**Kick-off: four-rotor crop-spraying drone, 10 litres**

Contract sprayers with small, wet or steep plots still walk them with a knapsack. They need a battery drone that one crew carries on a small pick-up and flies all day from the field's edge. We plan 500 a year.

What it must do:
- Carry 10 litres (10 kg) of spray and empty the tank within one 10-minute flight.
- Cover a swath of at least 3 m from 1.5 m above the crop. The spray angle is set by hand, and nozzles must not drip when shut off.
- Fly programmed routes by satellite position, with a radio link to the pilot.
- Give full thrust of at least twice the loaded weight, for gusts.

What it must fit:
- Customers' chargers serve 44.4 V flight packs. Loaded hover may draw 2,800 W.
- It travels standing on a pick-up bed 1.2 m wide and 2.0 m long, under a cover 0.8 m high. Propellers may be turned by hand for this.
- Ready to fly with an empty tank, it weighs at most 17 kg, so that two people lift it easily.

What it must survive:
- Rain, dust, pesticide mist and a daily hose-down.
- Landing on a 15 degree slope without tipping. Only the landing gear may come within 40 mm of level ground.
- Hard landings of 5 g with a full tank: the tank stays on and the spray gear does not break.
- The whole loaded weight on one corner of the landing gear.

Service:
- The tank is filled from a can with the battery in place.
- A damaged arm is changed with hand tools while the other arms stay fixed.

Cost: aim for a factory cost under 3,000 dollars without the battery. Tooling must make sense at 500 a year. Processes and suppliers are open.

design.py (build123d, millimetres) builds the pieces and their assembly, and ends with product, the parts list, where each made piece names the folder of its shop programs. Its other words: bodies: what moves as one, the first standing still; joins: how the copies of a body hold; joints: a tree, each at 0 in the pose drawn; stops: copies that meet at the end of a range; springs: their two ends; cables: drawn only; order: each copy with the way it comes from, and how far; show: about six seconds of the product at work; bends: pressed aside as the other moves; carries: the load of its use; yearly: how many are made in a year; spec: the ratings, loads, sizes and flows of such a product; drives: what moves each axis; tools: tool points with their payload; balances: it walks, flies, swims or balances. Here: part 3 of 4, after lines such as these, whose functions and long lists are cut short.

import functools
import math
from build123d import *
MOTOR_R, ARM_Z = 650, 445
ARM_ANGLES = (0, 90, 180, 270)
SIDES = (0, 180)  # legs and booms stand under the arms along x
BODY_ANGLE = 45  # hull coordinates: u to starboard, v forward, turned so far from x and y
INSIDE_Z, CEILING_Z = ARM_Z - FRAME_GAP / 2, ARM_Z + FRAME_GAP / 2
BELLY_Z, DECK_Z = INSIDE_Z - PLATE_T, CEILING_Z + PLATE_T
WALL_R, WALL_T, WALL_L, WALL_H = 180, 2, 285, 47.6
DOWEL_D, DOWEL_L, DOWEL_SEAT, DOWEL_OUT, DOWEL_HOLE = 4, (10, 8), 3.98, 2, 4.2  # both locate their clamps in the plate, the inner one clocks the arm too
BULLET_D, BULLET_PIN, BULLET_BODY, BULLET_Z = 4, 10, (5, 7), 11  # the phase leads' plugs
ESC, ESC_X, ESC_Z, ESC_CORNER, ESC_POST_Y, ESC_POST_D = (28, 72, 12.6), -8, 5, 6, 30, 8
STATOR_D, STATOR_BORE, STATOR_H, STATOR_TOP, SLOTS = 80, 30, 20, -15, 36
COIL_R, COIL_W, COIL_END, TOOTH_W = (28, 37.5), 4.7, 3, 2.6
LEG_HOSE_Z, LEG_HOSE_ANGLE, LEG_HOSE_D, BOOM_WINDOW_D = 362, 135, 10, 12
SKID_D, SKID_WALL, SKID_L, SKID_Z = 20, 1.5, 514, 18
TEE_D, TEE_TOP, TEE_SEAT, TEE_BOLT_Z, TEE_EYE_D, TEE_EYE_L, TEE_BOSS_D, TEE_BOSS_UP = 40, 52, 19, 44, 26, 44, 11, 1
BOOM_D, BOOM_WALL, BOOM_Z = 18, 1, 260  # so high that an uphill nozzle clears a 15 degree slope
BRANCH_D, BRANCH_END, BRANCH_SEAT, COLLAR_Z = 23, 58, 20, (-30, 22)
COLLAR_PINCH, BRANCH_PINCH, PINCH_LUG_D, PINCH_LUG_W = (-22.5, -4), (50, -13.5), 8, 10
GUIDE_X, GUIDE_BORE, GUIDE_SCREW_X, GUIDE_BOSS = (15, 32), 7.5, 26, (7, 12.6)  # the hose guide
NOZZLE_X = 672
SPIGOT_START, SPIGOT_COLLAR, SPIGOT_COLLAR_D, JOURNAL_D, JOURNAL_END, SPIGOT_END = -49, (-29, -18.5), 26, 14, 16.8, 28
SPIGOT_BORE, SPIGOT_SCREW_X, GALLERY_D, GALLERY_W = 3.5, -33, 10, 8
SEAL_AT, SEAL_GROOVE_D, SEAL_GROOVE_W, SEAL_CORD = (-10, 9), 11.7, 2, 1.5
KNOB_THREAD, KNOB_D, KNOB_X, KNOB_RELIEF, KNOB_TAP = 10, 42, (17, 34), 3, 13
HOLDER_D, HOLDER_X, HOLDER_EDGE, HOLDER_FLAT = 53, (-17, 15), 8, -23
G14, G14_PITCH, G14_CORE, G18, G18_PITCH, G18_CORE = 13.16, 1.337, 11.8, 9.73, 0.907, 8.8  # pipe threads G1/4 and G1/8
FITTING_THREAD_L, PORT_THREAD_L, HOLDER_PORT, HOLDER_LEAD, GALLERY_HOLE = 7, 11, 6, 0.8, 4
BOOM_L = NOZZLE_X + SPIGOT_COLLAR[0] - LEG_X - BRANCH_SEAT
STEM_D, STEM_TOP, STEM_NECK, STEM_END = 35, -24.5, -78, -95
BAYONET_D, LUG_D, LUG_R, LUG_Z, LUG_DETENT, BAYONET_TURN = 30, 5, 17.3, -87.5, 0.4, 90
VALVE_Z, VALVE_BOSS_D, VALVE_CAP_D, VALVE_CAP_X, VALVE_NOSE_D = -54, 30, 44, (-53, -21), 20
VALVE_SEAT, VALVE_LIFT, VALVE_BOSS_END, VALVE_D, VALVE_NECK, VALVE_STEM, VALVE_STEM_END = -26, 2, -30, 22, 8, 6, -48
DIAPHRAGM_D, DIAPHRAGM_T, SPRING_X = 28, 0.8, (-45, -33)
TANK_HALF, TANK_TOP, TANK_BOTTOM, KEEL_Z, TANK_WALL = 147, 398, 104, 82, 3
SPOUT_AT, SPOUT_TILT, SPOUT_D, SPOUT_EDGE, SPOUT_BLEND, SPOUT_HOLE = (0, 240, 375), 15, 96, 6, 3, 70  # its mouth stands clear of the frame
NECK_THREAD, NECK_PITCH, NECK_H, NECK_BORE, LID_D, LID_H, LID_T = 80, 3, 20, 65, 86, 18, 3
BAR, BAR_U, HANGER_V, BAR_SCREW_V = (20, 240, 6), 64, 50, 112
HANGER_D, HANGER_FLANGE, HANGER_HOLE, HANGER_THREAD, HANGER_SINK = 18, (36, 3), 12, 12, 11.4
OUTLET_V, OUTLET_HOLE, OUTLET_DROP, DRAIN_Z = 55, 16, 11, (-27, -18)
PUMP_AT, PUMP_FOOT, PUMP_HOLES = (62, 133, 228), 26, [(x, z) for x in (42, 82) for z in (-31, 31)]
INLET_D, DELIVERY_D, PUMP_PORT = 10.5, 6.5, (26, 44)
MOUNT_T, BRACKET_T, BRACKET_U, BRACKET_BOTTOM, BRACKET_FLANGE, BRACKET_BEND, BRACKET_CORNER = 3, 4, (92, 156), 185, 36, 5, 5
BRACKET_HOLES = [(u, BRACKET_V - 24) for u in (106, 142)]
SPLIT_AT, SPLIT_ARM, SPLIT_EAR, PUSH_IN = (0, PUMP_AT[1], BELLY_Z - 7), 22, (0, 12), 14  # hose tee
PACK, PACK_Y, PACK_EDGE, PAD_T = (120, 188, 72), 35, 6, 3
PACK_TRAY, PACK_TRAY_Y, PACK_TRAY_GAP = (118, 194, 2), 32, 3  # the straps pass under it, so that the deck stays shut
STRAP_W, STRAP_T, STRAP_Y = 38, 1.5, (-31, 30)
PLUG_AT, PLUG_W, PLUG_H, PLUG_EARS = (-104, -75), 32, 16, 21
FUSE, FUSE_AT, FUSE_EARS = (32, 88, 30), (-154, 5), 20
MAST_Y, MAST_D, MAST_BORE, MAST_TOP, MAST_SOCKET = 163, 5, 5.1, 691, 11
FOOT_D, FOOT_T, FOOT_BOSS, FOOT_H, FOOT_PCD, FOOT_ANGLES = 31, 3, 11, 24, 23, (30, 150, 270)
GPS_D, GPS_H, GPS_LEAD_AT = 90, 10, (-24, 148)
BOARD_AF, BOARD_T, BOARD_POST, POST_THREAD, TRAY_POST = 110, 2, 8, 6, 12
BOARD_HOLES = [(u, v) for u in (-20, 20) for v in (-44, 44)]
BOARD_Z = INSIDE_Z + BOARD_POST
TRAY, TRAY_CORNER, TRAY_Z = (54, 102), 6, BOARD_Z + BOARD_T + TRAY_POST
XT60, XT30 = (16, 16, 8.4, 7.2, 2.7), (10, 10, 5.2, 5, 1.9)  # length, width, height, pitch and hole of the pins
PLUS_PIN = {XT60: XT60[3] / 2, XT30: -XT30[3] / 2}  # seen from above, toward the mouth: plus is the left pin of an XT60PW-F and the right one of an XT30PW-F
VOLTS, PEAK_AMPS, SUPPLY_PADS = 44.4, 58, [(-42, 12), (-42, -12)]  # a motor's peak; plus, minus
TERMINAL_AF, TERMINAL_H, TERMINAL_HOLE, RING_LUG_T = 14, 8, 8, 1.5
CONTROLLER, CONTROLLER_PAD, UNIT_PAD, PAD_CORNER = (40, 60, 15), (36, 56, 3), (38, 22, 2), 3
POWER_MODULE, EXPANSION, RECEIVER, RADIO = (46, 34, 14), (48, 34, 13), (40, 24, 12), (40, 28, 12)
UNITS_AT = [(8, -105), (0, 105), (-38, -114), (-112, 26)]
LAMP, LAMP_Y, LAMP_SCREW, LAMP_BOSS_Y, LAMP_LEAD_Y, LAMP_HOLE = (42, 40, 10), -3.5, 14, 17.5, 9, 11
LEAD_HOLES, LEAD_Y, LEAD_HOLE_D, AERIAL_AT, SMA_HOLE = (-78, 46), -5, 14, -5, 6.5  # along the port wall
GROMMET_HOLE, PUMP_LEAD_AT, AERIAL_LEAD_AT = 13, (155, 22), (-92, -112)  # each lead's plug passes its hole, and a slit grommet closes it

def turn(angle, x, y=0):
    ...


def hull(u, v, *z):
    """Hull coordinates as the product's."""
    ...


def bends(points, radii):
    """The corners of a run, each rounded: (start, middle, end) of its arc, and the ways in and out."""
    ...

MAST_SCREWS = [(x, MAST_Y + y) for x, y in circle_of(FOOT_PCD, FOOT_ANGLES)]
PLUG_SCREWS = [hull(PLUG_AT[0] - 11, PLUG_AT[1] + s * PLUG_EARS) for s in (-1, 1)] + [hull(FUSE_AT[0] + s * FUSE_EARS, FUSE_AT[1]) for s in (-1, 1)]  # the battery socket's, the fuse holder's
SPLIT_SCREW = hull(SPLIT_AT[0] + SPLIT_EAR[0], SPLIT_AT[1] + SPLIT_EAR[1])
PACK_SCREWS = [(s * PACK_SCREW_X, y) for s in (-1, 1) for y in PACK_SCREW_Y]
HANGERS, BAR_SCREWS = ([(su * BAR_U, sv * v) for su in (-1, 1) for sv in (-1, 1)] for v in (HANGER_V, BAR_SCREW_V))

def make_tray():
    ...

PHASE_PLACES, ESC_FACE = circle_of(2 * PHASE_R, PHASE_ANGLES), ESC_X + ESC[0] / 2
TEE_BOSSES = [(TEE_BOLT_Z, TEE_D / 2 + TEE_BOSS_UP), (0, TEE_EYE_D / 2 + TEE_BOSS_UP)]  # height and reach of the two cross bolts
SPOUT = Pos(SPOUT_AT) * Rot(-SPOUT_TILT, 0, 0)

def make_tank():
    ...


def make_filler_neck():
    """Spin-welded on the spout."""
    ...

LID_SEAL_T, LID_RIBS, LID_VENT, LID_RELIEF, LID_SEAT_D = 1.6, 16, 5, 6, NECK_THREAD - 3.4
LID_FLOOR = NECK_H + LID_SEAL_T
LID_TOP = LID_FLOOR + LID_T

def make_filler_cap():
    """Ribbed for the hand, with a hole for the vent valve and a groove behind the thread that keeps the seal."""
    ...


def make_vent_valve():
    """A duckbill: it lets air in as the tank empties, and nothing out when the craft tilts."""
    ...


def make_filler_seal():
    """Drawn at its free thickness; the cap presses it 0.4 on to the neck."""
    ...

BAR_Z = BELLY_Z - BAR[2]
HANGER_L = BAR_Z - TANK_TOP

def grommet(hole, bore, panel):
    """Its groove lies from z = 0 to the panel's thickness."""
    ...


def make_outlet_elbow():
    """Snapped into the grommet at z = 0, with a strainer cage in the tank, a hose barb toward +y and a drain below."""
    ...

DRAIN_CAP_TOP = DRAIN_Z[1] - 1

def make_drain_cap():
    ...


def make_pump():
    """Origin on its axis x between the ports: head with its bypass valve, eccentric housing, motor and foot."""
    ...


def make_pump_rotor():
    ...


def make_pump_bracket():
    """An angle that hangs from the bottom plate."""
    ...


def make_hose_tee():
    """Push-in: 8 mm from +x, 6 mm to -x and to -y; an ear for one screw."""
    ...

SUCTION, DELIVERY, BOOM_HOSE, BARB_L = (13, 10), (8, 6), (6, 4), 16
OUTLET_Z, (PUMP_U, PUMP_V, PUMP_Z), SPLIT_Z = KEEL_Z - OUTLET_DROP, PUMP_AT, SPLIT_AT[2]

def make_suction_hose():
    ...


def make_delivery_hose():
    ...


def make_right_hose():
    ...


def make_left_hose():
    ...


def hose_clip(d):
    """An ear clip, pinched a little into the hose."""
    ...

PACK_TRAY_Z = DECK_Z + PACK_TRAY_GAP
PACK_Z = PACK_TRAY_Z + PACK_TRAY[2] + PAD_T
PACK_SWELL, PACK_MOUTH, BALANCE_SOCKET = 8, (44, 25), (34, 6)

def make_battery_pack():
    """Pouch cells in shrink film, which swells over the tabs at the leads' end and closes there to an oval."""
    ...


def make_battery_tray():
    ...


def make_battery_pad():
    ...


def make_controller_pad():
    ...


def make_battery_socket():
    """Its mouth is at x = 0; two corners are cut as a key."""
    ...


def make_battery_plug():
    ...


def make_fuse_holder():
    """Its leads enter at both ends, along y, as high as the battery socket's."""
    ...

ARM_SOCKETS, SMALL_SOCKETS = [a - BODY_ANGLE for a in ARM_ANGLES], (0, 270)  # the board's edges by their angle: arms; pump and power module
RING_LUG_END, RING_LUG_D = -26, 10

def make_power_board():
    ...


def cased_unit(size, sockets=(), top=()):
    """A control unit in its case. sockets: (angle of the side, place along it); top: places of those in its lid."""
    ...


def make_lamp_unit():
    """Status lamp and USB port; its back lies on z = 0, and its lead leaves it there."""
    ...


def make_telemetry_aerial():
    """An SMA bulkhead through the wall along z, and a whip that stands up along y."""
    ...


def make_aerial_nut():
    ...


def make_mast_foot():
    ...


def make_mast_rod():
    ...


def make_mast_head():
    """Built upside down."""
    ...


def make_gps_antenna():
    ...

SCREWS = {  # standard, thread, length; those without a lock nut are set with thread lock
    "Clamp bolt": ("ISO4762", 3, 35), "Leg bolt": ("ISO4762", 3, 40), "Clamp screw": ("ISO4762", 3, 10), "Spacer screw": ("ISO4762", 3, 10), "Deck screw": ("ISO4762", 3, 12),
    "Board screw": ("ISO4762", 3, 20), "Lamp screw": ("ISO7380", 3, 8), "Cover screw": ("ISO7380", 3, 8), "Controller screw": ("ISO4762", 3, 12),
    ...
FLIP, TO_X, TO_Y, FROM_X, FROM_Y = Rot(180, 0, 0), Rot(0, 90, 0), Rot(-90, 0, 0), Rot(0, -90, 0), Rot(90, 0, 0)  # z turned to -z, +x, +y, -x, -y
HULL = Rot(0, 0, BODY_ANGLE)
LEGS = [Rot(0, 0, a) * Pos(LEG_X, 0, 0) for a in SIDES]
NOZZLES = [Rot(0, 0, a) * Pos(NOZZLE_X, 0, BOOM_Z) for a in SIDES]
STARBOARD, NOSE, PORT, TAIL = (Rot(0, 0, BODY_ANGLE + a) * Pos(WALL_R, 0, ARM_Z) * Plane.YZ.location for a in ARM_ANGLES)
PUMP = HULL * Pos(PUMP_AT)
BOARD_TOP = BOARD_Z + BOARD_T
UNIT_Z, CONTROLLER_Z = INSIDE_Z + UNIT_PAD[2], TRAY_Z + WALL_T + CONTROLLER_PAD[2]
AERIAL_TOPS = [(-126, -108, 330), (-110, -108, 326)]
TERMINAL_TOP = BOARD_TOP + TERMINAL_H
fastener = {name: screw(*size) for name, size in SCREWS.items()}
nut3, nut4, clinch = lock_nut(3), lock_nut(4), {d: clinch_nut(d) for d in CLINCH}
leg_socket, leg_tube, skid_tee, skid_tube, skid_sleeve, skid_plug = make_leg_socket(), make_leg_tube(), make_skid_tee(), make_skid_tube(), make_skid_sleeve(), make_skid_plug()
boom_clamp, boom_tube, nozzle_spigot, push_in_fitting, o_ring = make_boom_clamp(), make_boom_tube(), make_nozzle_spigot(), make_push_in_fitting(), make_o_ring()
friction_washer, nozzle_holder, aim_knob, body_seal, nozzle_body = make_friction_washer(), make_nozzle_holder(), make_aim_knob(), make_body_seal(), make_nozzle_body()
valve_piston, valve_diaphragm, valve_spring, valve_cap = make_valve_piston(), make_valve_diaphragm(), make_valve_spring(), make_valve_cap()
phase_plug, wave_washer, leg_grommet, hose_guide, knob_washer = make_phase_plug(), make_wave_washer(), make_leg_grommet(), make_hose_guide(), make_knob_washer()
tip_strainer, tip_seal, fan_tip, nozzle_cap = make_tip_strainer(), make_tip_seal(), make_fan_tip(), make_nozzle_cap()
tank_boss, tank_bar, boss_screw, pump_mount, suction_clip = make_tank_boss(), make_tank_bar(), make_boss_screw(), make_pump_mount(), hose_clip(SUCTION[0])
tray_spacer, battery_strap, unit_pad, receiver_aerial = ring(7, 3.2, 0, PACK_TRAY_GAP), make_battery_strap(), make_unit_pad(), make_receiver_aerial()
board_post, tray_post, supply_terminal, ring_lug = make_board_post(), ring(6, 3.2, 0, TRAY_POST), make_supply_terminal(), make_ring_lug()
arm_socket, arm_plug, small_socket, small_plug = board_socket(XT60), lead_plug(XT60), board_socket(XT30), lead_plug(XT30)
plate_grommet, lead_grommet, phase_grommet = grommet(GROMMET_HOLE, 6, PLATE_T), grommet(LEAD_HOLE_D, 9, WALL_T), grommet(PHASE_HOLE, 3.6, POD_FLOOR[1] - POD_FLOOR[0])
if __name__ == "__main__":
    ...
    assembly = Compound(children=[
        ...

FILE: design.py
        *[leg * Pos(TEE_BOSSES[1][1], 0, SKID_Z) * TO_X * fastener["Skid bolt"] for leg in LEGS],  # Skid bolt
        *[leg * Pos(-TEE_BOSSES[1][1], 0, SKID_Z) * FROM_X * nut4 for leg in LEGS],  # Skid nut
        *[leg * Pos(0, 0, SKID_Z) * way * Pos(0, 0, TEE_EYE_L / 2) * skid_sleeve for leg in LEGS for way in (TO_Y, FROM_Y)],  # Skid sleeve
        *[leg * Pos(0, 0, SKID_Z) * way * Pos(0, 0, SKID_L / 2) * skid_plug for leg in LEGS for way in (TO_Y, FROM_Y)],  # Skid plug
        *[leg * Pos(0, 0, BOOM_Z) * boom_clamp for leg in LEGS],  # Boom clamp
        *[leg * Pos(x, -PINCH_LUG_W / 2, BOOM_Z + z) * FROM_Y * fastener["Boom pinch bolt"] for leg in LEGS for x, z in (COLLAR_PINCH, BRANCH_PINCH)],  # Boom pinch bolt
        *[leg * Pos(x, PINCH_LUG_W / 2, BOOM_Z + z) * TO_Y * nut3 for leg in LEGS for x, z in (COLLAR_PINCH, BRANCH_PINCH)],  # Boom pinch nut
        *[leg * Pos(BRANCH_SEAT, 0, BOOM_Z) * boom_tube for leg in LEGS],  # Boom tube
        *[leg * Pos(0, 0, BOOM_Z) * TO_X * hose_guide for leg in LEGS],  # Hose guide
        *[leg * Pos(GUIDE_SCREW_X, GUIDE_BOSS[1], BOOM_Z) * TO_Y * fastener["Guide screw"] for leg in LEGS],  # Guide screw
        *[nozzle * TO_X * nozzle_spigot for nozzle in NOZZLES],  # Nozzle spigot
        *[nozzle * Pos(SPIGOT_SCREW_X, -BOOM_D / 2, 0) * FROM_Y * fastener["Spigot screw"] for nozzle in NOZZLES],  # Spigot screw
        *[nozzle * Pos(SPIGOT_START, 0, 0) * TO_X * push_in_fitting for nozzle in NOZZLES],  # Push-in fitting
        *[nozzle * Pos(x, 0, 0) * TO_X * o_ring for nozzle in NOZZLES for x in SEAL_AT],  # O-ring
        *[nozzle * TO_X * friction_washer for nozzle in NOZZLES],  # Friction washer
        *[nozzle * TO_X * nozzle_holder for nozzle in NOZZLES],  # Nozzle holder
        *[nozzle * Pos(HOLDER_X[1], 0, 0) * TO_X * knob_washer for nozzle in NOZZLES],  # Knob washer
        *[nozzle * TO_X * aim_knob for nozzle in NOZZLES],  # Aim knob
        *[nozzle * body_seal for nozzle in NOZZLES],  # Body seal
        *[nozzle * nozzle_body for nozzle in NOZZLES],  # Nozzle body
        *[nozzle * valve_piston for nozzle in NOZZLES],  # Valve piston
        *[nozzle * valve_diaphragm for nozzle in NOZZLES],  # Valve diaphragm
        *[nozzle * Pos(SPRING_X[1], 0, VALVE_Z) * FROM_X * valve_spring for nozzle in NOZZLES],  # Valve spring
        *[nozzle * valve_cap for nozzle in NOZZLES],  # Valve cap
        *[nozzle * tip_strainer for nozzle in NOZZLES],  # Tip strainer
        *[nozzle * tip_seal for nozzle in NOZZLES],  # Tip seal
        *[nozzle * HULL * fan_tip for nozzle in NOZZLES],  # Fan tip
        *[nozzle * HULL * nozzle_cap for nozzle in NOZZLES],  # Nozzle cap
        HULL * make_tank(),  # Tank-1
        HULL * SPOUT * make_filler_neck(),  # Filler neck-1
        HULL * SPOUT * make_filler_seal(),  # Filler seal-1
        HULL * SPOUT * make_filler_cap(),  # Filler cap-1
        HULL * SPOUT * make_vent_valve(),  # Vent valve-1
        *[HULL * Pos(*p, TANK_TOP) * tank_boss for p in HANGERS],  # Tank boss
        *[HULL * Pos(s * BAR_U, 0, BAR_Z) * tank_bar for s in (-1, 1)],  # Tank bar
        *[HULL * Pos(*p, BELLY_Z - 0.1) * boss_screw for p in HANGERS],  # Boss screw
        *[HULL * Pos(*p, BAR_Z) * FLIP * fastener["Tank screw"] for p in BAR_SCREWS],  # Tank screw
        *[HULL * Pos(*p, INSIDE_Z) * clinch[5] for p in BAR_SCREWS],  # Tank nut
        HULL * Pos(0, OUTLET_V, KEEL_Z + TANK_WALL) * FLIP * grommet(OUTLET_HOLE, 11, TANK_WALL),  # Outlet grommet-1
        HULL * Pos(0, OUTLET_V, KEEL_Z) * make_outlet_elbow(),  # Outlet elbow-1
        HULL * Pos(0, OUTLET_V, KEEL_Z) * make_drain_cap(),  # Drain cap-1
        HULL * make_pump_bracket(),  # Pump bracket-1
        *[HULL * Pos(*p, BELLY_Z - BRACKET_T) * FLIP * fastener["Bracket screw"] for p in BRACKET_HOLES],  # Bracket screw
        *[HULL * Pos(*p, INSIDE_Z) * clinch[4] for p in BRACKET_HOLES],  # Bracket nut
        PUMP * make_pump(),  # Pump-1
        PUMP * make_pump_rotor(),  # Pump rotor-1
        *[PUMP * Pos(x, -PUMP_FOOT, z) * FROM_Y * pump_mount for x, z in PUMP_HOLES],  # Pump mount
        *[PUMP * Pos(x, 3 - PUMP_FOOT, z) * TO_Y * fastener["Pump screw"] for x, z in PUMP_HOLES],  # Pump screw
        *[PUMP * Pos(x, -PUMP_FOOT - MOUNT_T - BRACKET_T, z) * FROM_Y * nut4 for x, z in PUMP_HOLES],  # Pump nut
        HULL * Pos(SPLIT_AT) * make_hose_tee(),  # Hose tee-1
        Pos(*SPLIT_SCREW, INSIDE_Z) * fastener["Deck screw"],  # Deck screw-1
        Pos(*SPLIT_SCREW, BELLY_Z - 4) * FLIP * nut3,  # Deck nut-1
        HULL * make_suction_hose(),  # Suction hose-1
        HULL * make_delivery_hose(),  # Delivery hose-1
        Pos() * make_right_hose(),  # Right boom hose-1
        Pos() * make_left_hose(),  # Left boom hose-1
        HULL * Pos(0, OUTLET_V + 30 - BARB_L / 2, OUTLET_Z) * TO_Y * suction_clip,  # Suction clip-1
        PUMP * Pos(0, 0, BARB_L / 2 - PUMP_PORT[1]) * suction_clip,  # Suction clip-2
        PUMP * Pos(0, 0, PUMP_PORT[1] - BARB_L / 2) * hose_clip(DELIVERY[0]),  # Delivery clip-1
        *[HULL * Pos(*p, INSIDE_Z) * board_post for p in BOARD_HOLES],  # Board post
        HULL * Pos(0, 0, BOARD_Z) * make_power_board(),  # Power board-1
        *[HULL * Pos(*p, BOARD_TOP) * supply_terminal for p in SUPPLY_PADS],  # Supply terminal
        *[HULL * Pos(*p, TERMINAL_TOP) * ring_lug for p in SUPPLY_PADS],  # Ring lug
        *[HULL * Pos(*p, TERMINAL_TOP + RING_LUG_T) * fastener["Terminal screw"] for p in SUPPLY_PADS],  # Terminal screw
        *[HULL * Rot(0, 0, a) * Pos(BOARD_AF / 2, 0, BOARD_TOP) * arm_socket for a in ARM_SOCKETS],  # Arm socket
        *[HULL * Rot(0, 0, a) * Pos(BOARD_AF / 2, 0, BOARD_TOP) * arm_plug for a in ARM_SOCKETS],  # Arm plug
        *[HULL * Rot(0, 0, a) * Pos(BOARD_AF / 2, 0, BOARD_TOP) * small_socket for a in SMALL_SOCKETS],  # Small socket
        *[HULL * Rot(0, 0, a) * Pos(BOARD_AF / 2, 0, BOARD_TOP) * small_plug for a in SMALL_SOCKETS],  # Small plug
        *[HULL * Pos(*p, BOARD_TOP) * tray_post for p in BOARD_HOLES],  # Tray post
        HULL * Pos(0, 0, TRAY_Z) * make_tray(),  # Tray-1
        *[HULL * Pos(*p, TRAY_Z + WALL_T) * fastener["Board screw"] for p in BOARD_HOLES],  # Board screw
        *[HULL * Pos(*p, BELLY_Z) * FLIP * nut3 for p in BOARD_HOLES],  # Board nut
        HULL * Pos(0, 0, TRAY_Z + WALL_T) * make_controller_pad(),  # Controller pad-1
        HULL * Pos(0, 0, CONTROLLER_Z) * cased_unit(CONTROLLER, [(a, t) for a in (0, 180) for t in (-14, 0, 14)] + [(a, t) for a in (90, 270) for t in (-9, 9)]),  # Flight controller-1
        *[HULL * Pos(*p, INSIDE_Z) * unit_pad for p in UNITS_AT],  # Unit pad
        HULL * Pos(*UNITS_AT[0], UNIT_Z) * cased_unit(POWER_MODULE, [(90, 8), (270, -8)], [(10, 0)]),  # Power module-1
        HULL * Pos(*UNITS_AT[1], UNIT_Z) * cased_unit(EXPANSION, [(0, 0)], [(-9, 0)]),  # Expansion unit-1
        HULL * Pos(*UNITS_AT[2], UNIT_Z) * cased_unit(RECEIVER, top=[(10, 0)]),  # Receiver-1
        HULL * Pos(*UNITS_AT[3], UNIT_Z) * cased_unit(RADIO, top=[(8, 0)]),  # Telemetry radio-1
        *[HULL * Pos(p) * receiver_aerial for p in AERIAL_TOPS],  # Receiver aerial
        *[HULL * Pos(*p, BELLY_Z) * plate_grommet for p in (PUMP_LEAD_AT, AERIAL_LEAD_AT)],  # Plate grommet
        Pos(*GPS_LEAD_AT, CEILING_Z) * plate_grommet,  # Plate grommet-3
        *[PORT * Pos(t, LEAD_Y, 0) * lead_grommet for t in LEAD_HOLES],  # Lead grommet
        PORT * Pos(AERIAL_AT, 0, 0) * make_telemetry_aerial(),  # Telemetry aerial-1
        PORT * Pos(AERIAL_AT, 0, 0) * make_aerial_nut(),  # Aerial nut-1
        TAIL * Pos(0, 0, WALL_T) * make_lamp_unit(),  # Lamp unit-1
        *[TAIL * Pos(s * LAMP_SCREW, LAMP_Y, 0) * FLIP * fastener["Lamp screw"] for s in (-1, 1)],  # Lamp screw
        Pos(0, MAST_Y, DECK_Z) * make_mast_foot(),  # Mast foot-1
        Pos(0, MAST_Y, DECK_Z + FOOT_H - MAST_SOCKET) * make_mast_rod(),  # Mast rod-1
        Pos(0, MAST_Y, MAST_TOP) * FLIP * make_mast_head(),  # Mast head-1
        Pos(0, MAST_Y, MAST_TOP) * make_gps_antenna(),  # GPS antenna-1
        HULL * Pos(*PLUG_AT, DECK_Z) * make_battery_socket(),  # Battery socket-1
        HULL * Pos(*PLUG_AT, DECK_Z) * make_battery_plug(),  # Battery plug-1
        HULL * Pos(*FUSE_AT, DECK_Z) * make_fuse_holder(),  # Fuse holder-1
        *[Pos(*p, DECK_Z + FOOT_T) * fastener["Deck screw"] for p in MAST_SCREWS + PLUG_SCREWS],  # Deck screw
        *[Pos(*p, CEILING_Z) * FLIP * nut3 for p in MAST_SCREWS],  # Deck nut
        *[Pos(*p, CEILING_Z) * FLIP * clinch[3] for p in PLUG_SCREWS + PACK_SCREWS],  # Clinch nut
        *[Pos(*p, DECK_Z) * tray_spacer for p in PACK_SCREWS],  # Tray spacer
        Pos(0, PACK_TRAY_Y, PACK_TRAY_Z) * make_battery_tray(),  # Battery tray-1
        *[Pos(*p, PACK_TRAY_Z + PACK_TRAY[2]) * fastener["Tray screw"] for p in PACK_SCREWS],  # Tray screw
        Pos(0, PACK_Y, PACK_TRAY_Z + PACK_TRAY[2]) * make_battery_pad(),  # Battery pad-1
        Pos(0, PACK_Y, PACK_Z) * make_battery_pack(),  # Battery pack-1
        *[Pos(0, y, 0) * battery_strap for y in STRAP_Y],  # Battery strap
    ])


# ======== What it is made of
CARBON, ANODISED, BLACK = "#1b1c1e plastic", "#1d1e20 anodised", "#161718 plastic"
TUBE, LAMINATE, ALU = "#2b2d30 anodised", "phenolic laminate", "aluminium 6061-T6"


def thread(male, d, pitch, start, end):
    return {"male": male, "d": d, "pitch": pitch, "from": list(start), "to": list(end)}


def bought(name, material, finish, grams=None, **more):
    return {"bought": name, "material": material, "finish": finish, **({"grams": grams} if grams else {}), **more}


MADE = {
    **dict.fromkeys(("Top plate", "Bottom plate", "Battery tray"), ("aluminium 7075-T6", ANODISED)),  # their edges are brushed round
    **dict.fromkeys(("Boom tube", "Skid tube", "Mast rod"), ("aluminium 7075-T6", TUBE)),
    **dict.fromkeys(("Pod bush", "Tee bush", "Skid bush", "Knob washer"), ("stainless steel 304", "stainless steel")),
    **dict.fromkeys(("Side wall", "Port wall", "Tail wall", "Tray"), (LAMINATE, CARBON)),
    **dict.fromkeys(("Arm clamp", "Clamp cap", "Frame spacer", "Motor base", "Motor bell", "Leg socket", "Hose guide", "Aim knob", "Tank bar", "Mast foot", "Mast head"), (ALU, ANODISED)),
    **dict.fromkeys(("Propeller plate", "Pump bracket"), ("aluminium 5052-H32", ANODISED)),
    **dict.fromkeys(("Motor shaft", "Retainer", "Nozzle spigot"), ("stainless steel 303", "stainless steel")),
    **dict.fromkeys(("Motor pod", "Pod cover"), ("aluminium A380", "#1d1e20 paint")),
    **dict.fromkeys(("Skid tee", "Boom clamp"), ("PA6-GF30", BLACK)),
    **dict.fromkeys(("Skid sleeve", "Battery pad", "Controller pad", "Unit pad"), ("foam", "#17140f rubber")),
    "Leg tube": (ALU, TUBE), "Rotor ring": ("mild steel S235", "#121315 paint"),
    "Nozzle holder": ("acetal (POM)", BLACK), "Tank": ("HDPE", "#f7ec2e plastic"), "Filler cap": ("PP", BLACK), "Power board": ("FR4", "black")}
NOZZLE_UNIT = "anti-drip nozzle body G1/4 with diaphragm check valve and bayonet, opens at 0.5 bar"
PUMP_UNIT = "diaphragm pump with brushless motor and controller for 12S, 36 to 52 V 60 W, 5 L/min, with a bypass valve set to 3.5 bar, IP67"
STATOR_UNIT = "wound stator 80 x 20, 36 slots, 100 rpm/V, 44 V, 2800 W peak"
YELLOW, PALE, STAINLESS = "#f2d21b plastic", "#c3c6c6 paint", "stainless steel 304"
BOUGHT = {
    **{name: bought(f"{standard} M{d}x{length} A2", STAINLESS, "stainless steel" if name in ("Pod bolt", "Leg pinch bolt", "Spigot screw") else "blackened steel")
       for name, (standard, d, length) in SCREWS.items()},
    **{f"{name} nut": bought("ISO10511 M3", STAINLESS, "blackened steel") for name in ("Deck", "Board", "Boom pinch")},
    **{f"{name} nut": bought("ISO10511 M4", STAINLESS, "stainless steel" if name == "Pod" else "blackened steel") for name in ("Pod", "Leg pinch", "Tee", "Skid", "Pump")},
    # The clinch nuts are the age-hardened type for sheet to 90 HRB, as the plates are 7075-T6.
    **{f"{name} nut": bought(f"CLINCH M{d}", "hardened stainless steel A286", "stainless steel") for name, d in (("Clinch", 3), ("Bracket", 4), ("Tank", 5))},
    **{f"{name} dowel": {"bought": f"ISO2338 {DOWEL_D}x{length}"} for name, length in zip(("Arm", "Clamp"), DOWEL_L)}, "Boss screw": bought("ISO10642 M5x16 A2", STAINLESS, "stainless steel"),
    "Arm tube": bought("roll-wrapped carbon tube 35 x 31, 120 GPa", "carbon fibre", "#2b2d30 plastic", 140),
    **{f"Propeller {hand}": bought(f"balanced carbon propeller 30 x 13 {hand}", "carbon fibre", "#4c4e51 plastic", 120) for hand in ("CW", "CCW")},
    "Wave washer": bought("wave washer 15.5 x 12.3, 30 N at 1 mm", "spring steel", "steel", flexible=True),

    "Bearing outer ring": {"bought": "BEARING 6901"}, "Bearing inner ring": {"bought": "BEARING 6901"},
    "Stator core": bought(STATOR_UNIT, "electrical steel M270-35A", "steel", 270), "Stator winding": bought(STATOR_UNIT, "copper", "copper", 115),
    "Magnet set": bought("rotor magnet set for an 80 x 20 motor, 42 NdFeB arcs", "steel", "nickel", 65),
    "Speed controller": bought("potted brushless speed controller, 12S 52 V, 80 A", "aluminium", "#30343a paint", 80),
    "Heat pad": bought("thermal gap pad 2 mm", "silicone", "#8fa6c9 rubber"), "Phase plug": bought("sleeved bullet plug 4 mm, 70 A", "brass", "brass", 1.5),
    "Skid plug": bought("flush tube plug for a 17 mm bore", "rubber EPDM", "black rubber"),
    "Arm liner": bought("cable bush for a 31 mm bore", "rubber EPDM", "black rubber"), "Phase grommet": bought("slit cable grommet 6 x 3.6", "rubber EPDM", "black rubber"),
    "Vent valve": bought("duckbill valve for a 5 mm hole", "rubber FKM", "black rubber"), "Leg grommet": bought("grommet 10 x 6.2 for a 1 mm wall", "rubber EPDM", "black rubber"),
    "O-ring": bought("ORING 11.5x1.5", "rubber FKM", "black rubber"),
    "Friction washer": bought("friction washer 26 x 14.5 x 1.8", "rubber FKM", "black rubber"),
    "Push-in fitting": bought("push-in fitting G1/8 to 6 mm, with its thread seal", "stainless steel 316", "stainless steel", 11, threads=[thread(True, G18, G18_PITCH, (0, 0, 0), (0, 0, FITTING_THREAD_L))]),
    "Nozzle body": bought(NOZZLE_UNIT, "PP", BLACK, 45, threads=[
        thread(True, G14, G14_PITCH, (0, 0, STEM_TOP), (0, 0, STEM_TOP + 10)), thread(True, VALVE_BOSS_D, 1.5, (VALVE_CAP_X[1], 0, VALVE_Z), (VALVE_BOSS_END, 0, VALVE_Z))]),
    "Valve piston": bought(NOZZLE_UNIT, "PTFE", "white plastic", 3), "Valve diaphragm": bought(NOZZLE_UNIT, "rubber FKM", "black rubber", 1),
    "Nozzle cap": bought("quarter-turn nozzle cap for flat-fan tips", "acetal (POM)", "#2f9a3c plastic", 20),
    "Valve cap": bought("check valve cap M30x1.5", "PP", BLACK, 16, threads=[thread(False, VALVE_BOSS_D, 1.5, (VALVE_CAP_X[1], 0, VALVE_Z), (VALVE_BOSS_END, 0, VALVE_Z))]),
    "Body seal": bought("flat seal G1/4, 22 x 13.4 x 1.8", "rubber FKM", "black rubber"), "Tip seal": bought("nozzle seal 22 x 8 x 2.4", "rubber FKM", "black rubber"),
    "Tip strainer": bought("nozzle strainer, 100 mesh", "PP", "blue plastic", 2), "Fan tip": bought("flat-fan spray tip 110-015, 0.6 L/min at 3 bar", "acetal (POM)", "#2f9a3c plastic", 2),
    "Filler neck": bought("spin-weld tank neck, thread 80 x 3", "HDPE", "#f7ec2e plastic", threads=[thread(True, NECK_THREAD, NECK_PITCH, (0, 0, NECK_H - 12), (0, 0, NECK_H - 4))]),
    "Filler seal": bought("cap seal 81.2 x 65 x 2", "rubber FKM", "black rubber"),
    "Tank boss": bought("spin-weld boss with a blind stainless M5 insert", "HDPE", "#f7ec2e plastic", 10, threads=[thread(False, 5, 0.8, (0, 0, HANGER_L), (0, 0, HANGER_L - HANGER_THREAD))]),
    "Outlet grommet": bought("tank grommet 16 x 11", "rubber FKM", "black rubber"),
    "Outlet elbow": bought("tank outlet with strainer, barb 10.5 and drain G1/4", "PP", BLACK, threads=[thread(True, G14, G14_PITCH, (0, 0, DRAIN_Z[1]), (0, 0, DRAIN_Z[0]))]),
    "Drain cap": bought("blanking cap G1/4 with its seal", "PP", BLACK, threads=[thread(False, G14, G14_PITCH, (0, 0, DRAIN_CAP_TOP), (0, 0, DRAIN_Z[0]))]),
    "Pump": bought(PUMP_UNIT, "PA6-GF30", BLACK, 300), "Pump rotor": bought(PUMP_UNIT, "steel", "steel", 88),
    "Pump mount": bought("damping washer 12 x 4.2 x 3", "rubber NR", "black rubber"),
    "Hose tee": bought("push-in tee 8 to 6 and 6 mm", "acetal (POM)", BLACK),
    "Suction hose": bought("hose 13 x 10", "TPU", "black rubber", tube=SUCTION[0]), "Delivery hose": bought("hose 8 x 6", "TPU", "black rubber", tube=DELIVERY[0]),
    **{f"{side} boom hose": bought("hose 6 x 4", "TPU", "black rubber", tube=BOOM_HOSE[0]) for side in ("Right", "Left")},
    "Suction clip": bought("ear hose clip 13", "stainless steel 304", "stainless steel"), "Delivery clip": bought("ear hose clip 8", "stainless steel 304", "stainless steel"),
    "Board post": bought("hexagon standoff M3 x 8, male and female", STAINLESS, "stainless steel", threads=[
        thread(True, 3, 0.5, (0, 0, 0), (0, 0, -BOARD_POST)), thread(False, 3, 0.5, (0, 0, BOARD_POST), (0, 0, BOARD_POST - POST_THREAD))]),
    "Tray post": bought("nylon spacer 6 x 3.2 x 12", "PA6", "white plastic"), "Tray spacer": bought("spacer 7 x 3.2 x 3", "aluminium", ANODISED),
    "Supply terminal": bought("solder-in screw terminal M5, 250 A", "brass", "tin", 10, threads=[thread(False, 5, 0.8, (0, 0, TERMINAL_H), (0, 0, 0))]),
    "Ring lug": bought("crimp ring lug M5 for 6 AWG, with its shrink sleeve", "copper", "tin", 6),
    "Arm socket": bought("XT60PW socket, 60 A", "PA6", YELLOW, 4), "Arm plug": bought("XT60 plug, 60 A", "PA6", YELLOW, 4),
    "Small socket": bought("XT30PW socket, 15 A", "PA6", YELLOW, 1.5), "Small plug": bought("XT30 plug, 15 A", "PA6", YELLOW, 1.5),
    "Flight controller": bought("flight controller with inertial unit, and barometer behind a membrane, 5 V 3 W, IP67", "aluminium", PALE, 65),
    "Power module": bought("power module 44 V to 5 V 3 A, with voltage sensing, IP67", "aluminium", PALE, 35),
    "Expansion unit": bought("CAN expansion unit with pump output, 5 V, IP67", "aluminium", PALE, 30),
    "Receiver": bought("radio control receiver 2.4 GHz, 5 V, IP67", "ABS", BLACK, 12), "Telemetry radio": bought("telemetry radio 915 MHz, 5 V, IP67", "ABS", BLACK, 18),
    "Receiver aerial": bought("sleeve dipole 2.4 GHz on its coaxial lead", "PVC", BLACK, 2),
    "Telemetry aerial": bought("right-angle whip aerial 915 MHz on an SMA bulkhead", "TPE", "#55585b plastic", 24, threads=[thread(True, 6.35, 0.706, (0, 0, 0), (0, 0, -7))]),
    "Aerial nut": bought("SMA nut 1/4-36", "brass", "brass", threads=[thread(False, 6.35, 0.706, (0, 0, 0), (0, 0, -2))]),
    "Lamp unit": bought("status lamp and USB unit, 5 V 1 W, IP67", "aluminium", PALE, 20, threads=[thread(False, 3, 0.5, (s * LAMP_SCREW, LAMP_Y, 0), (s * LAMP_SCREW, LAMP_Y, 7)) for s in (-1, 1)]),
    "GPS antenna": bought("satellite antenna with compass, 5 V, IP67", "ABS", "#2a2c2e plastic", 50),
    "Plate grommet": bought("slit cable grommet 13 x 6", "rubber EPDM", "black rubber"), "Lead grommet": bought("slit cable grommet 14 x 9", "rubber EPDM", "black rubber"),
    **{f"Battery {half}": bought(f"anti-spark battery {half} for 6 AWG, 180 A, 300 A for 10 s, watertight when mated", "PA6", YELLOW, 20) for half in ("socket", "plug")},
    "Fuse holder": bought("300 A fuse for 125 V DC that breaks 20 kA, in a watertight holder for 6 AWG", "PA6-GF30", BLACK, 150),
    "Battery pack": bought("lithium polymer flight pack 12S 44.4 V 12 Ah 25C, with balance socket", "PVC", "#454b78 plastic", 3060),
    "Battery strap": bought("hook-and-loop battery strap 38 x 500", "fabric", "black fabric", 14)}
PIECES = {**{name: {"folder": name.lower().replace(" ", "_"), "material": material, "finish": finish} for name, (material, finish) in MADE.items()}, **BOUGHT}
PIECES["Valve spring"] = {"folder": "valve_spring", "material": "stainless steel 304", "finish": "stainless steel"}
PIECES["Nozzle spigot"]["threads"] = [thread(True, KNOB_THREAD, 1.5, (0, 0, JOURNAL_END + KNOB_RELIEF), (0, 0, SPIGOT_END))]
PIECES["Filler cap"]["threads"] = [thread(False, NECK_THREAD, NECK_PITCH, (0, 0, LID_TOP - LID_H), (0, 0, LID_FLOOR - LID_RELIEF))]
PIECES["Aim knob"]["threads"] = [thread(False, KNOB_THREAD, 1.5, (0, 0, KNOB_X[0]), (0, 0, KNOB_X[0] + KNOB_TAP))]


def copies(name, count, k=0):
    """The names of the k-th set of so many copies."""
    return [f"{name}-{k * count + n + 1}" for n in range(count)]


def each(names, k):
    return [f"{name}-{k + 1}" for name in names]


def propeller(k):
    return f"Propeller {'CCW' if k % 2 else 'CW'}-{k // 2 + 1}"


def way(angle, x, y=0, z=0):
    return [*turn(angle, x, y), z]


BODIES = {"frame": ["Bottom plate-1"], "pump rotor": ["Pump rotor-1"]}
JOINTS = [{"name": "pump", "type": "hinge", "on": "frame", "moves": "pump rotor", "at": hull(*PUMP_AT), "axis": hull(1, 0, 0)}]
DRIVES = [{"joint": "pump", "by": ["Pump-1", "Pump rotor-1"], "rated": 0.13, "peak": 0.25, "speed": 21000}]
JOINS, STOPS, SPRINGS, BENDS = [], [], [], []
BOOM_HOSES = ("Right boom hose-1", "Left boom hose-1")
for k, angle in enumerate(ARM_ANGLES):
    rotor = f"rotor {k + 1}"
    BODIES[rotor] = [*each(("Motor bell", "Motor shaft", "Rotor ring", "Magnet set", "Wave washer", "Retainer", "Retainer screw", "Propeller plate"), k),
                     propeller(k), *copies("Bearing inner ring", 2, k), *copies("Propeller screw", 5, k)]
    JOINTS.append({"name": rotor, "type": "hinge", "on": "frame", "moves": rotor, "at": way(angle, MOTOR_R, 0, ARM_Z), "axis": [0, 0, 1 if k % 2 else -1]})
    DRIVES.append({"joint": rotor, "by": each(("Stator core", "Magnet set"), k), "rated": 3.5, "peak": 5.5, "speed": 20760})  # 0.095 N m/A at 37 and 58 A; 3460 rpm
    JOINS += [[*each(pair, k), how] for *pair, how in (("Stator core", "Motor base", "glue"), ("Motor shaft", "Motor bell", "press"), ("Rotor ring", "Motor bell", "glue"), ("Magnet set", "Rotor ring", "glue"))]
    JOINS += [[bearing, f"Motor base-{k + 1}", "press"] for bearing in copies("Bearing outer ring", 2, k)]
    JOINS += [[*pair, "press"] for pair in zip(each(("Arm dowel", "Clamp dowel"), k), copies("Arm clamp", 2, k))]
    JOINS += [[f"Arm socket-{k + 1}", "Power board-1", "solder"], [f"Tank boss-{k + 1}", "Tank-1", "weld"], [f"Tank nut-{k + 1}", "Bottom plate-1", "press"]]
    JOINS += [[*each(("Arm tube", "Motor pod"), k), "glue"]]  # epoxy takes up the play beside the cross bolt
    JOINS += [[*each(("Arm liner", "Arm tube"), k), "press"], *[[g, f"Motor pod-{k + 1}", "snap"] for g in copies("Phase grommet", 3, k)]]
    JOINS += [[*each(("Arm socket", "Arm plug"), k), "press"]]  # this and the other plugs hold by their sprung contacts and pull out by hand
    JOINS += [[plug, f"Speed controller-{k + 1}", "press"] for plug in copies("Phase plug", 3, k)]
for k, angle in enumerate(SIDES):
    nozzle, valve, boom_hose = f"nozzle {k + 1}", f"valve {k + 1}", BOOM_HOSES[k]
    BODIES[nozzle] = each(("Nozzle holder", "Body seal", "Nozzle body", "Valve diaphragm", "Valve spring", "Valve cap", "Tip strainer", "Tip seal", "Fan tip", "Nozzle cap"), k)
    BODIES[valve] = each(["Valve piston"], k)
    JOINTS += [{"name": f"aim {k + 1}", "type": "hinge", "on": "frame", "moves": nozzle, "at": way(angle, NOZZLE_X, 0, BOOM_Z), "axis": [1, 0, 0], "holds_by": each(("Friction washer", "Nozzle holder"), k)},
               {"name": valve, "type": "slide", "on": nozzle, "moves": valve, "at": way(angle, NOZZLE_X + VALVE_SEAT, 0, BOOM_Z + VALVE_Z), "axis": way(angle, -1), "range": [0, VALVE_LIFT], "holds_by": "load"}]
    STOPS += [{"joint": valve, "at": 0, "between": each(("Valve piston", "Nozzle body"), k)}, {"joint": valve, "at": VALVE_LIFT, "between": each(("Valve piston", "Valve cap"), k)}]
    SPRINGS.append({"copy": f"Valve spring-{k + 1}", "from": [valve, way(angle, NOZZLE_X + SPRING_X[1], 0, BOOM_Z + VALVE_Z)],
                    "to": [nozzle, way(angle, NOZZLE_X + SPRING_X[0], 0, BOOM_Z + VALVE_Z)]})
    BENDS.append(each(("Valve diaphragm", "Valve piston"), k))
    JOINS += [[*each(pair, k), how] for *pair, how in (("Leg socket", "Leg tube", "clamp"), ("Boom clamp", "Leg tube", "clamp"), ("Boom clamp", "Boom tube", "clamp"),
                                                       ("Leg grommet", "Leg tube", "snap"), ("Nozzle cap", "Nozzle body", "snap"), ("Small socket", "Small plug", "press"))]
    JOINS += [[*each(("Tip strainer", "Nozzle body"), k), "press"]]  # a finger's push fit, backed by the tip's seal
    JOINS += [[piece, f"Skid tube-{k + 1}", "press"] for piece in copies("Skid sleeve", 2, k) + copies("Skid plug", 2, k)]
    JOINS += [[boom_hose, f"Push-in fitting-{k + 1}", "press"], [boom_hose, "Hose tee-1", "press"]]  # push-in fittings grip their hoses by toothed collets
    JOINS += [[f"Small socket-{k + 1}", "Power board-1", "solder"], [f"Suction clip-{k + 1}", "Suction hose-1", "clamp"],
              [f"Lead grommet-{k + 1}", "Port wall-1", "snap"], [f"Plate grommet-{k + 1}", "Bottom plate-1", "snap"],
              [f"Supply terminal-{k + 1}", "Power board-1", "solder"], [f"Bracket nut-{k + 1}", "Bottom plate-1", "press"]]
    JOINS += [[f"Battery strap-{k + 1}", other, "tie"] for other in ("Battery tray-1", "Battery pack-1")]  # closed by hook and loop, and drawn as a ring
UNITS = ["Power module-1", "Expansion unit-1", "Receiver-1", "Telemetry radio-1"]
JOINS += [[pad_copy, other, "glue"] for pad_copy, unit in zip(copies("Unit pad", 4), UNITS) for other in (unit, "Bottom plate-1")]  # all pads are self-adhesive foam
JOINS += [[nut, "Top plate-1", "press"] for nut in copies("Clinch nut", 10)]
JOINS += [["Controller pad-1", "Tray-1", "glue"], ["Controller pad-1", "Flight controller-1", "glue"], ["Battery pad-1", "Battery tray-1", "glue"], ["Plate grommet-3", "Top plate-1", "snap"],
          ["Mast rod-1", "Mast foot-1", "glue"], ["Mast rod-1", "Mast head-1", "glue"], ["GPS antenna-1", "Mast head-1", "glue"], ["Battery plug-1", "Battery socket-1", "press"],
          ["Filler neck-1", "Tank-1", "weld"], ["Vent valve-1", "Filler cap-1", "snap"], ["Outlet grommet-1", "Tank-1", "snap"], ["Outlet elbow-1", "Outlet grommet-1", "snap"],
          ["Filler seal-1", "Filler cap-1", "snap"], ["Delivery clip-1", "Delivery hose-1", "clamp"], ["Delivery hose-1", "Hose tee-1", "press"]]
JOINS += [["Suction hose-1", "Outlet elbow-1", "press"], ["Suction hose-1", "Pump-1", "press"], ["Delivery hose-1", "Pump-1", "press"]]  # on barbs, which are drawn plain


# ======== Order of assembly
ABOVE, BELOW = [0, 0, 1], [0, 0, -1]


def put(names, side=None, travel=None):
    names = [names] if isinstance(names, str) else names
    return {"put": names, "from": list(side), "travel": travel} if side else {"put": names}


def group(name, *steps):
    return {"group": name, "steps": list(steps)}


def arm_steps(k):
    n, angle, bolt_side = k + 1, ARM_ANGLES[k], (-1, -1, 1, 1)[k]
    upper, lower = zip(copies("Bearing outer ring", 2, k), copies("Bearing inner ring", 2, k))
    return [
        group(f"bell {n}", put(f"Motor bell-{n}"), put(f"Motor shaft-{n}", ABOVE, 25), put(f"Rotor ring-{n}", ABOVE, 40), put(f"Magnet set-{n}", ABOVE, 40)),
        group(f"motor {n}", put(f"Motor base-{n}"), put(each(("Stator core", "Stator winding"), k), BELOW, 30), put(list(lower), BELOW, 10), put(list(upper), ABOVE, 10),
              put(f"@bell {n}", BELOW, 45), put(f"Wave washer-{n}", ABOVE, 10), put(f"Retainer-{n}", ABOVE, 10), put(f"Retainer screw-{n}", ABOVE, 15)),
        group(f"arm {n}", put(f"Motor pod-{n}"), put(f"@motor {n}", BELOW, 25), put(copies("Motor screw", 4, k), ABOVE, 35), put(copies("Phase grommet", 3, k), ABOVE, 25),
              put(f"Arm tube-{n}", way(angle, -1), 75), put(f"Arm liner-{n}", way(angle, -1), 12), put(f"Pod bush-{n}", way(angle, 0, bolt_side), 45),
              put(f"Pod bolt-{n}", way(angle, 0, bolt_side), 50), put(f"Pod nut-{n}", way(angle, 0, -bolt_side), 10), put(f"Speed controller-{n}", ABOVE, 20),
              put(copies("Controller screw", 2, k), ABOVE, 25), put(copies("Phase plug", 3, k), way(angle, 1), 12), put(f"Heat pad-{n}", ABOVE, 10), put(f"Pod cover-{n}", ABOVE, 10),
              put(copies("Cover screw", 4, k), ABOVE, 12))]


def clamp_steps(k):
    """Each arm is laid into its dowelled clamps and bolted before the next."""
    pairs = list(zip(copies("Arm clamp", 2, k), each(("Arm dowel", "Clamp dowel"), k)))
    bolts = [put(copies("Clamp bolt", 4, k // 2), BELOW, 40)] if k % 2 else [put(f"Leg socket-{k // 2 + 1}", BELOW, 20), put(copies("Leg bolt", 4, k // 2), BELOW, 45)]
    return [*[step for clamp, pin in pairs for step in (group(clamp.lower(), put(clamp), put(pin, BELOW, 12)), put(f"@{clamp.lower()}", ABOVE, 30))],
            put(f"@arm {k + 1}", ABOVE, 40), put(copies("Clamp cap", 2, k), ABOVE, 30), *bolts]


def leg_steps(k):
    n = k + 1
    out, inward, left, right = (way(SIDES[k], *v) for v in ((1, 0), (-1, 0), (0, 1), (0, -1)))
    sleeves, plugs = copies("Skid sleeve", 2, k), copies("Skid plug", 2, k)
    return [
        group(f"leg {n}", put(f"Leg tube-{n}"), put(f"Boom clamp-{n}", BELOW, 255), put(f"Leg grommet-{n}", way(SIDES[k] + LEG_HOSE_ANGLE, 1), 10)),
        group(f"skid {n}", put(f"Skid tee-{n}"), put(f"Skid tube-{n}", left, 290), put(f"Skid bush-{n}", out, 32), put(f"Skid bolt-{n}", out, 40), put(f"Skid nut-{n}", inward, 12),
              put(sleeves[0], left, 240), put(sleeves[1], right, 240), put(plugs[0], left, 15), put(plugs[1], right, 15)),
        group(f"cap {n}", put(f"Nozzle cap-{n}"), put(f"Fan tip-{n}", ABOVE, 45), put(f"Tip seal-{n}", ABOVE, 20)),
        group(f"nozzle {n}", put(each(("Nozzle body", "Valve piston", "Valve diaphragm"), k)), put(f"Valve spring-{n}", inward, 20), put(f"Valve cap-{n}", inward, 30), put(f"Body seal-{n}", ABOVE, 15),
              put(f"Nozzle holder-{n}", ABOVE, 15), put(f"Tip strainer-{n}", BELOW, 25),
              {**put(f"@cap {n}", BELOW, 20), "turn": {"at": way(SIDES[k], NOZZLE_X), "axis": BELOW, "angle": BAYONET_TURN}}),
        group(f"boom end {n}", put(f"Nozzle spigot-{n}"), put(f"Push-in fitting-{n}", inward, 12), put(f"Friction washer-{n}", out, 50),
              *[put(seal, out, 40) for seal in copies("O-ring", 2, k)], put(f"@nozzle {n}", out, 85), put(f"Knob washer-{n}", out, 15), put(f"Aim knob-{n}", out, 15)),
        put(f"@leg {n}", BELOW, 45), put(f"Leg stop screw-{n}", left, 10), put(f"Leg pinch bolt-{n}", right, 30), put(f"Leg pinch nut-{n}", left, 12),
        {"put": [BOOM_HOSES[k]], "in_place": "threaded"}, put(f"Hose guide-{n}", out, BOOM_L), put(f"Boom tube-{n}", out, BOOM_L), put(f"Guide screw-{n}", left, 12),
        put(copies("Boom pinch bolt", 2, k), right, 20), put(copies("Boom pinch nut", 2, k), left, 10), put(f"@boom end {n}", out, 45), put(f"Spigot screw-{n}", right, 8),
        put(f"@skid {n}", BELOW, 40), put(f"Tee bush-{n}", inward, 45), put(f"Tee bolt-{n}", inward, 55), put(f"Tee nut-{n}", out, 12)]


FORWARD, AFT, TO_PORT, TO_STARBOARD = hull(0, 1, 0), hull(0, -1, 0), hull(-1, 0, 0), hull(1, 0, 0)
SPOUT_WAY = hull(0, math.sin(math.radians(SPOUT_TILT)), math.cos(math.radians(SPOUT_TILT)))
ORDER = [
    *[step for k in range(4) for step in arm_steps(k)],
    group("board", put("Power board-1"), put(copies("Arm socket", 4) + copies("Small socket", 2) + copies("Supply terminal", 2), ABOVE, 10)),
    group("pump", put("Pump bracket-1"), put(copies("Pump mount", 4), FORWARD, 10), put(["Pump-1", "Pump rotor-1"], FORWARD, 20), put(copies("Pump screw", 4), FORWARD, 50), put(copies("Pump nut", 4), AFT, 12)),
    group("lid", put("Filler cap-1"), put("Filler seal-1", [-v for v in SPOUT_WAY], 20), put("Vent valve-1", SPOUT_WAY, 15)),
    group("tank", put("Tank-1"), put("Filler neck-1", SPOUT_WAY, 10), put("@lid", SPOUT_WAY, 20), put(copies("Tank boss", 4), ABOVE, 10), put(copies("Tank bar", 2), ABOVE, 10),
          put(copies("Boss screw", 4), ABOVE, 20), put("Outlet grommet-1", BELOW, 10), put("Outlet elbow-1", BELOW, 32), put("Drain cap-1", BELOW, 12)),
    group("tail", put("Tail wall-1"), put("Lamp unit-1", AFT, 10), put(copies("Lamp screw", 2), FORWARD, 12)),
    group("port", put("Port wall-1"), put("Telemetry aerial-1", TO_PORT, 12), put("Aerial nut-1", TO_STARBOARD, 10)),
    group("deck", put("Top plate-1"), put(copies("Clinch nut", 10), BELOW, 10), put("Mast foot-1", ABOVE, 10), put(copies("Deck screw", 4)[1:], ABOVE, 35),
          put(copies("Deck nut", 4)[1:], BELOW, 10), put("Mast rod-1", ABOVE, 15), put("Mast head-1", ABOVE, 15), put("GPS antenna-1", ABOVE, 10), put("Plate grommet-3", ABOVE, 10),
          put(copies("Tray spacer", 6), ABOVE, 10), put("Battery tray-1", ABOVE, 10), put(copies("Tray screw", 6), ABOVE, 15), put("Battery pad-1", ABOVE, 10)),
    put("Bottom plate-1"), put(copies("Tank nut", 4) + copies("Bracket nut", 2), ABOVE, 10), put("Hose tee-1", BELOW, 20), put("Deck screw-1", ABOVE, 15), put("Deck nut-1", BELOW, 15),
    put(copies("Board post", 4), ABOVE, 12), put(copies("Board nut", 4), BELOW, 10), put("@board", ABOVE, 20), put(copies("Tray post", 4), ABOVE, 20), put("Tray-1", ABOVE, 10), put(copies("Board screw", 4), ABOVE, 25),
    *[put(f"Arm plug-{k + 1}", way(a, 1), 12) for k, a in enumerate(ARM_ANGLES)], put("Small plug-1", TO_STARBOARD, 10), put("Small plug-2", AFT, 10),
    put(["Controller pad-1", *copies("Unit pad", 4)], ABOVE, 10), put(["Flight controller-1", *UNITS], ABOVE, 20),
    *[step for k in (0, 2, 1, 3) for step in clamp_steps(k)],
    put(copies("Frame spacer", 8), ABOVE, 50), put(copies("Spacer screw", 8), BELOW, 15), put(copies("Side wall", 2), ABOVE, 55), put("@tail", ABOVE, 55), put("@port", ABOVE, 55),
    put(copies("Ring lug", 2), ABOVE, 15), put(copies("Terminal screw", 2), ABOVE, 15), put(copies("Lead grommet", 2), TO_PORT, 10),
    put("@tank", BELOW, 30), put(copies("Tank screw", 4), BELOW, 15), {"put": ["@pump"], "path": [[0, 0, -8], hull(170, 0, 0)]}, put(copies("Bracket screw", 2), BELOW, 15), put(copies("Plate grommet", 2), ABOVE, 10),
    put("@deck", ABOVE, 20), put(copies("Spacer screw", 8, 1), ABOVE, 15), put(copies("Clamp screw", 16), ABOVE, 15), put(["Battery socket-1", "Fuse holder-1"], ABOVE, 10), put(copies("Deck screw", 8)[4:], ABOVE, 20),
    *leg_steps(0), *leg_steps(1),
    *[{"put": [name], "in_place": "threaded"} for name in ("Suction hose-1", "Delivery hose-1")],
    {"put": copies("Suction clip", 2), "along": "Suction hose-1"}, {"put": ["Delivery clip-1"], "along": "Delivery hose-1"},
    put(copies("Receiver aerial", 2), AFT, 30),
    *[step for k in range(4) for step in (put(propeller(k), BELOW, 15), put(f"Propeller plate-{k + 1}", BELOW, 10), put(copies("Propeller screw", 5, k), BELOW, 20))],
    put("Battery pack-1", ABOVE, 30), {"put": copies("Battery strap", 2), "in_place": "threaded"}, put("Battery plug-1", TO_STARBOARD, 14)]


# ======== Cables
def cable(d, finish, points, radius=None):
    """A lead along a run of points, its corners bent to a little over three diameters."""
    arcs = list(bends(points, radius or 3.2 * d))
    first, last = ((Vector(b) - Vector(a)).normalized() for a, b in (points[:2], points[-2:]))
    stations = [(Vector(points[0]), first), *(s for start, _, end, into, out in arcs for s in ((start, into), (end, out))), (Vector(points[-1]), last)]
    return {"d": d, "finish": finish, "through": [["frame", list(p), list(heading)] for p, heading in stations]}


def in_hull(d, finish, *points, radius=None):
    return cable(d, finish, [hull(*p) for p in points], radius)


RED, DARK, GREY = "#c8442e rubber", "black rubber", "#55585b rubber"
PORT_Z, PLUG_Z, SMALL_Z, SUPPLY_Z = CONTROLLER_Z + CONTROLLER[2] / 2, BOARD_TOP + XT60[2] / 2, BOARD_TOP + XT30[2] / 2, TERMINAL_TOP + RING_LUG_T
PLUG_END, SMALL_END, ESC_EDGE = BOARD_AF / 2 + XT60[0] * 0.8, BOARD_AF / 2 + XT30[0] * 0.8, MOTOR_R + ESC_X - ESC[0] / 2
PACK_END, LEAD_Z, MAIN_D, MAIN_R, MAIN_PITCH = PACK_Y - PACK[1] / 2, DECK_Z + PLUG_H / 2, 8.5, 26, 14
LUG_U, WALL_LEAD_Z = SUPPLY_PADS[0][0] + RING_LUG_END, ARM_Z + LEAD_Y
PLUS_V, MINUS_V = (PLUG_AT[1] + s * MAIN_PITCH / 2 for s in (1, -1))


def arm_cables(angle):
    """Two 12 AWG leads and the throttle lead inside the tube; three phase leads up through the pod's floor, and in a slack arch to their plugs."""
    power = [cable(4.4, finish, [way(angle, *p) for p in ((PLUG_END, s * XT60[3] / 2, PLUG_Z), (95, s * XT60[3] / 2, PLUG_Z), (150, s * 2.4, ARM_Z + 8), (ESC_EDGE, s * 2.4, ARM_Z + 8))])
             for s, finish in ((1, RED), (-1, DARK))]
    u, v = (math.copysign(1, c) for c in turn(angle - BODY_ANGLE, 1))
    throttle = cable(2.4, GREY, [hull(u * (CONTROLLER[0] / 2 - 2), v * 14, PORT_Z), hull(u * 45, v * 14, PORT_Z), way(angle, 120, 0, ARM_Z + 12), way(angle, ESC_EDGE, 0, ARM_Z + 12)])
    plug_end = ESC_FACE + BULLET_BODY[1]
    arches = [[(plug_end, y, BULLET_Z), (plug_end + 3, y, BULLET_Z), (x, y, BULLET_Z + 8.5), (x, y, STATOR_TOP + COIL_END + 1)] for x, y in PHASE_PLACES]
    phases = [cable(3.5, DARK, [way(angle, MOTOR_R + x, y, ARM_Z + z) for x, y, z in arch], 10.6) for arch in arches]
    return [*power, throttle, *phases]


def pump_lead(d, finish, start, u, v):
    """Down through the grommet, and in a slack loop to the end of the pump's motor."""
    (hole_u, hole_v), z = PUMP_LEAD_AT, start[-1][2]
    return in_hull(d, finish, *start, (hole_u + u, hole_v + v, z), (hole_u + u, hole_v + v, 400), (180 + u, 80 + v, 340), (199 + u, 115 + v, 275), (184 + u, PUMP_V + v, PUMP_Z + u), (PUMP_U + 100, PUMP_V + v, PUMP_Z + u),
                   radius=[*[3.2 * d] * len(start), 20, 150, 90, 15])


CABLES = [
    *[lead for angle in ARM_ANGLES for lead in arm_cables(angle)],
    # 6 AWG: the pack to its plug, and the socket through the port wall to the ring lugs, plus by way of the fuse
    cable(MAIN_D, RED, [(-48, PACK_END - PACK_SWELL + 2, 522), hull(-50, PLUS_V, LEAD_Z), hull(PLUG_AT[0] + 14, PLUS_V, LEAD_Z)], MAIN_R),
    cable(MAIN_D, DARK, [(-36, PACK_END - PACK_SWELL + 2, 536), hull(-56, MINUS_V, LEAD_Z), hull(PLUG_AT[0] + 14, MINUS_V, LEAD_Z)], MAIN_R),
    in_hull(MAIN_D, RED, (PLUG_AT[0] - 22, PLUS_V, LEAD_Z), (FUSE_AT[0], PLUS_V, LEAD_Z), (FUSE_AT[0], FUSE_AT[1] - FUSE[1] / 2, LEAD_Z), radius=MAIN_R),
    in_hull(MAIN_D, RED, (FUSE_AT[0], FUSE_AT[1] + FUSE[1] / 2, LEAD_Z), (FUSE_AT[0], -LEAD_HOLES[0], LEAD_Z), (-232, -LEAD_HOLES[0], 503), (-232, -LEAD_HOLES[0], WALL_LEAD_Z),
            (-125, -LEAD_HOLES[0], WALL_LEAD_Z), (-85, SUPPLY_PADS[0][1], SUPPLY_Z), (LUG_U, SUPPLY_PADS[0][1], SUPPLY_Z), radius=MAIN_R),
    in_hull(MAIN_D, DARK, (PLUG_AT[0] - 22, MINUS_V, LEAD_Z), (-150, MINUS_V, LEAD_Z), (-216, MINUS_V + 4, 484), (-216, -LEAD_HOLES[1], WALL_LEAD_Z),
            (-145, -LEAD_HOLES[1], WALL_LEAD_Z), (-88, SUPPLY_PADS[1][1], SUPPLY_Z), (LUG_U, SUPPLY_PADS[1][1], SUPPLY_Z), radius=MAIN_R),
    # pump: supply and speed signal
    *[pump_lead(2, finish, [(u, s * PLUS_PIN[XT30], SMALL_Z) for u in (SMALL_END, 100)], *aside) for s, finish, aside in ((1, RED, (-0.6, -1.2)), (-1, DARK, (1.3, 0)))],
    pump_lead(1.5, GREY, [(22, 105, UNIT_Z + 6.5), (50, 105, UNIT_Z + 6.5)], -0.8, 1.2),
    # power module, and the control units' leads
    *[in_hull(2, finish, (u, -SMALL_END, SMALL_Z), (u, UNITS_AT[0][1] + POWER_MODULE[1] / 2 - 2, SMALL_Z)) for u, finish in ((PLUS_PIN[XT30], RED), (-PLUS_PIN[XT30], DARK))],
    in_hull(3.5, DARK, (18, -105, UNIT_Z + 12), (18, -105, PORT_Z), (9, -60, PORT_Z), (9, -28, PORT_Z)),
    in_hull(3, DARK, (-28, -114, UNIT_Z + 10), (-28, -114, PORT_Z), (-9, -60, PORT_Z), (-9, -28, PORT_Z)),
    in_hull(3.5, DARK, (-9, 105, UNIT_Z + 11), (-9, 105, PORT_Z), (-9, 28, PORT_Z)),
    in_hull(3, DARK, (-104, 26, UNIT_Z + 10), (-104, 26, PORT_Z), (-60, 0, PORT_Z), (-18, 0, PORT_Z)),
    in_hull(3, DARK, (0, -WALL_R - WALL_T, ARM_Z + LAMP_LEAD_Y), (0, -162, ARM_Z + LAMP_LEAD_Y), (0, -140, UNIT_Z + 7), (0, -120, UNIT_Z + 7)),
    cable(4, DARK, [(-31, MAST_Y - 31, MAST_TOP + 6), (-35, MAST_Y - 35, 655), (4, MAST_Y - 7, 595), (4, MAST_Y - 7, 550), (*GPS_LEAD_AT, 505), (*GPS_LEAD_AT, 452), hull(9, 70, PORT_Z), hull(9, 28, PORT_Z)], [50, 50, 40, 40, 13, 13]),
    # coaxial leads to the aerials
    in_hull(1.5, DARK, (-132, 26, UNIT_Z + 6), (-142, 26, UNIT_Z + 6), (-162, -AERIAL_AT, ARM_Z), (-WALL_R + 7, -AERIAL_AT, ARM_Z)),
    *[in_hull(1.2, DARK, (-58, v, UNIT_Z + 6), (AERIAL_LEAD_AT[0], v, UNIT_Z + 6), (AERIAL_LEAD_AT[0], v, 404), (*top[:2], 358), top, radius=[4, 25, 60]) for v, top in zip((-111, -113), AERIAL_TOPS)]]

FULL_THRUST, PAYLOAD_KG = 132, 10  # newtons a rotor; the full tank's liquid
ROTOR_NAMES = [f"rotor {k + 1}" for k in range(4)]
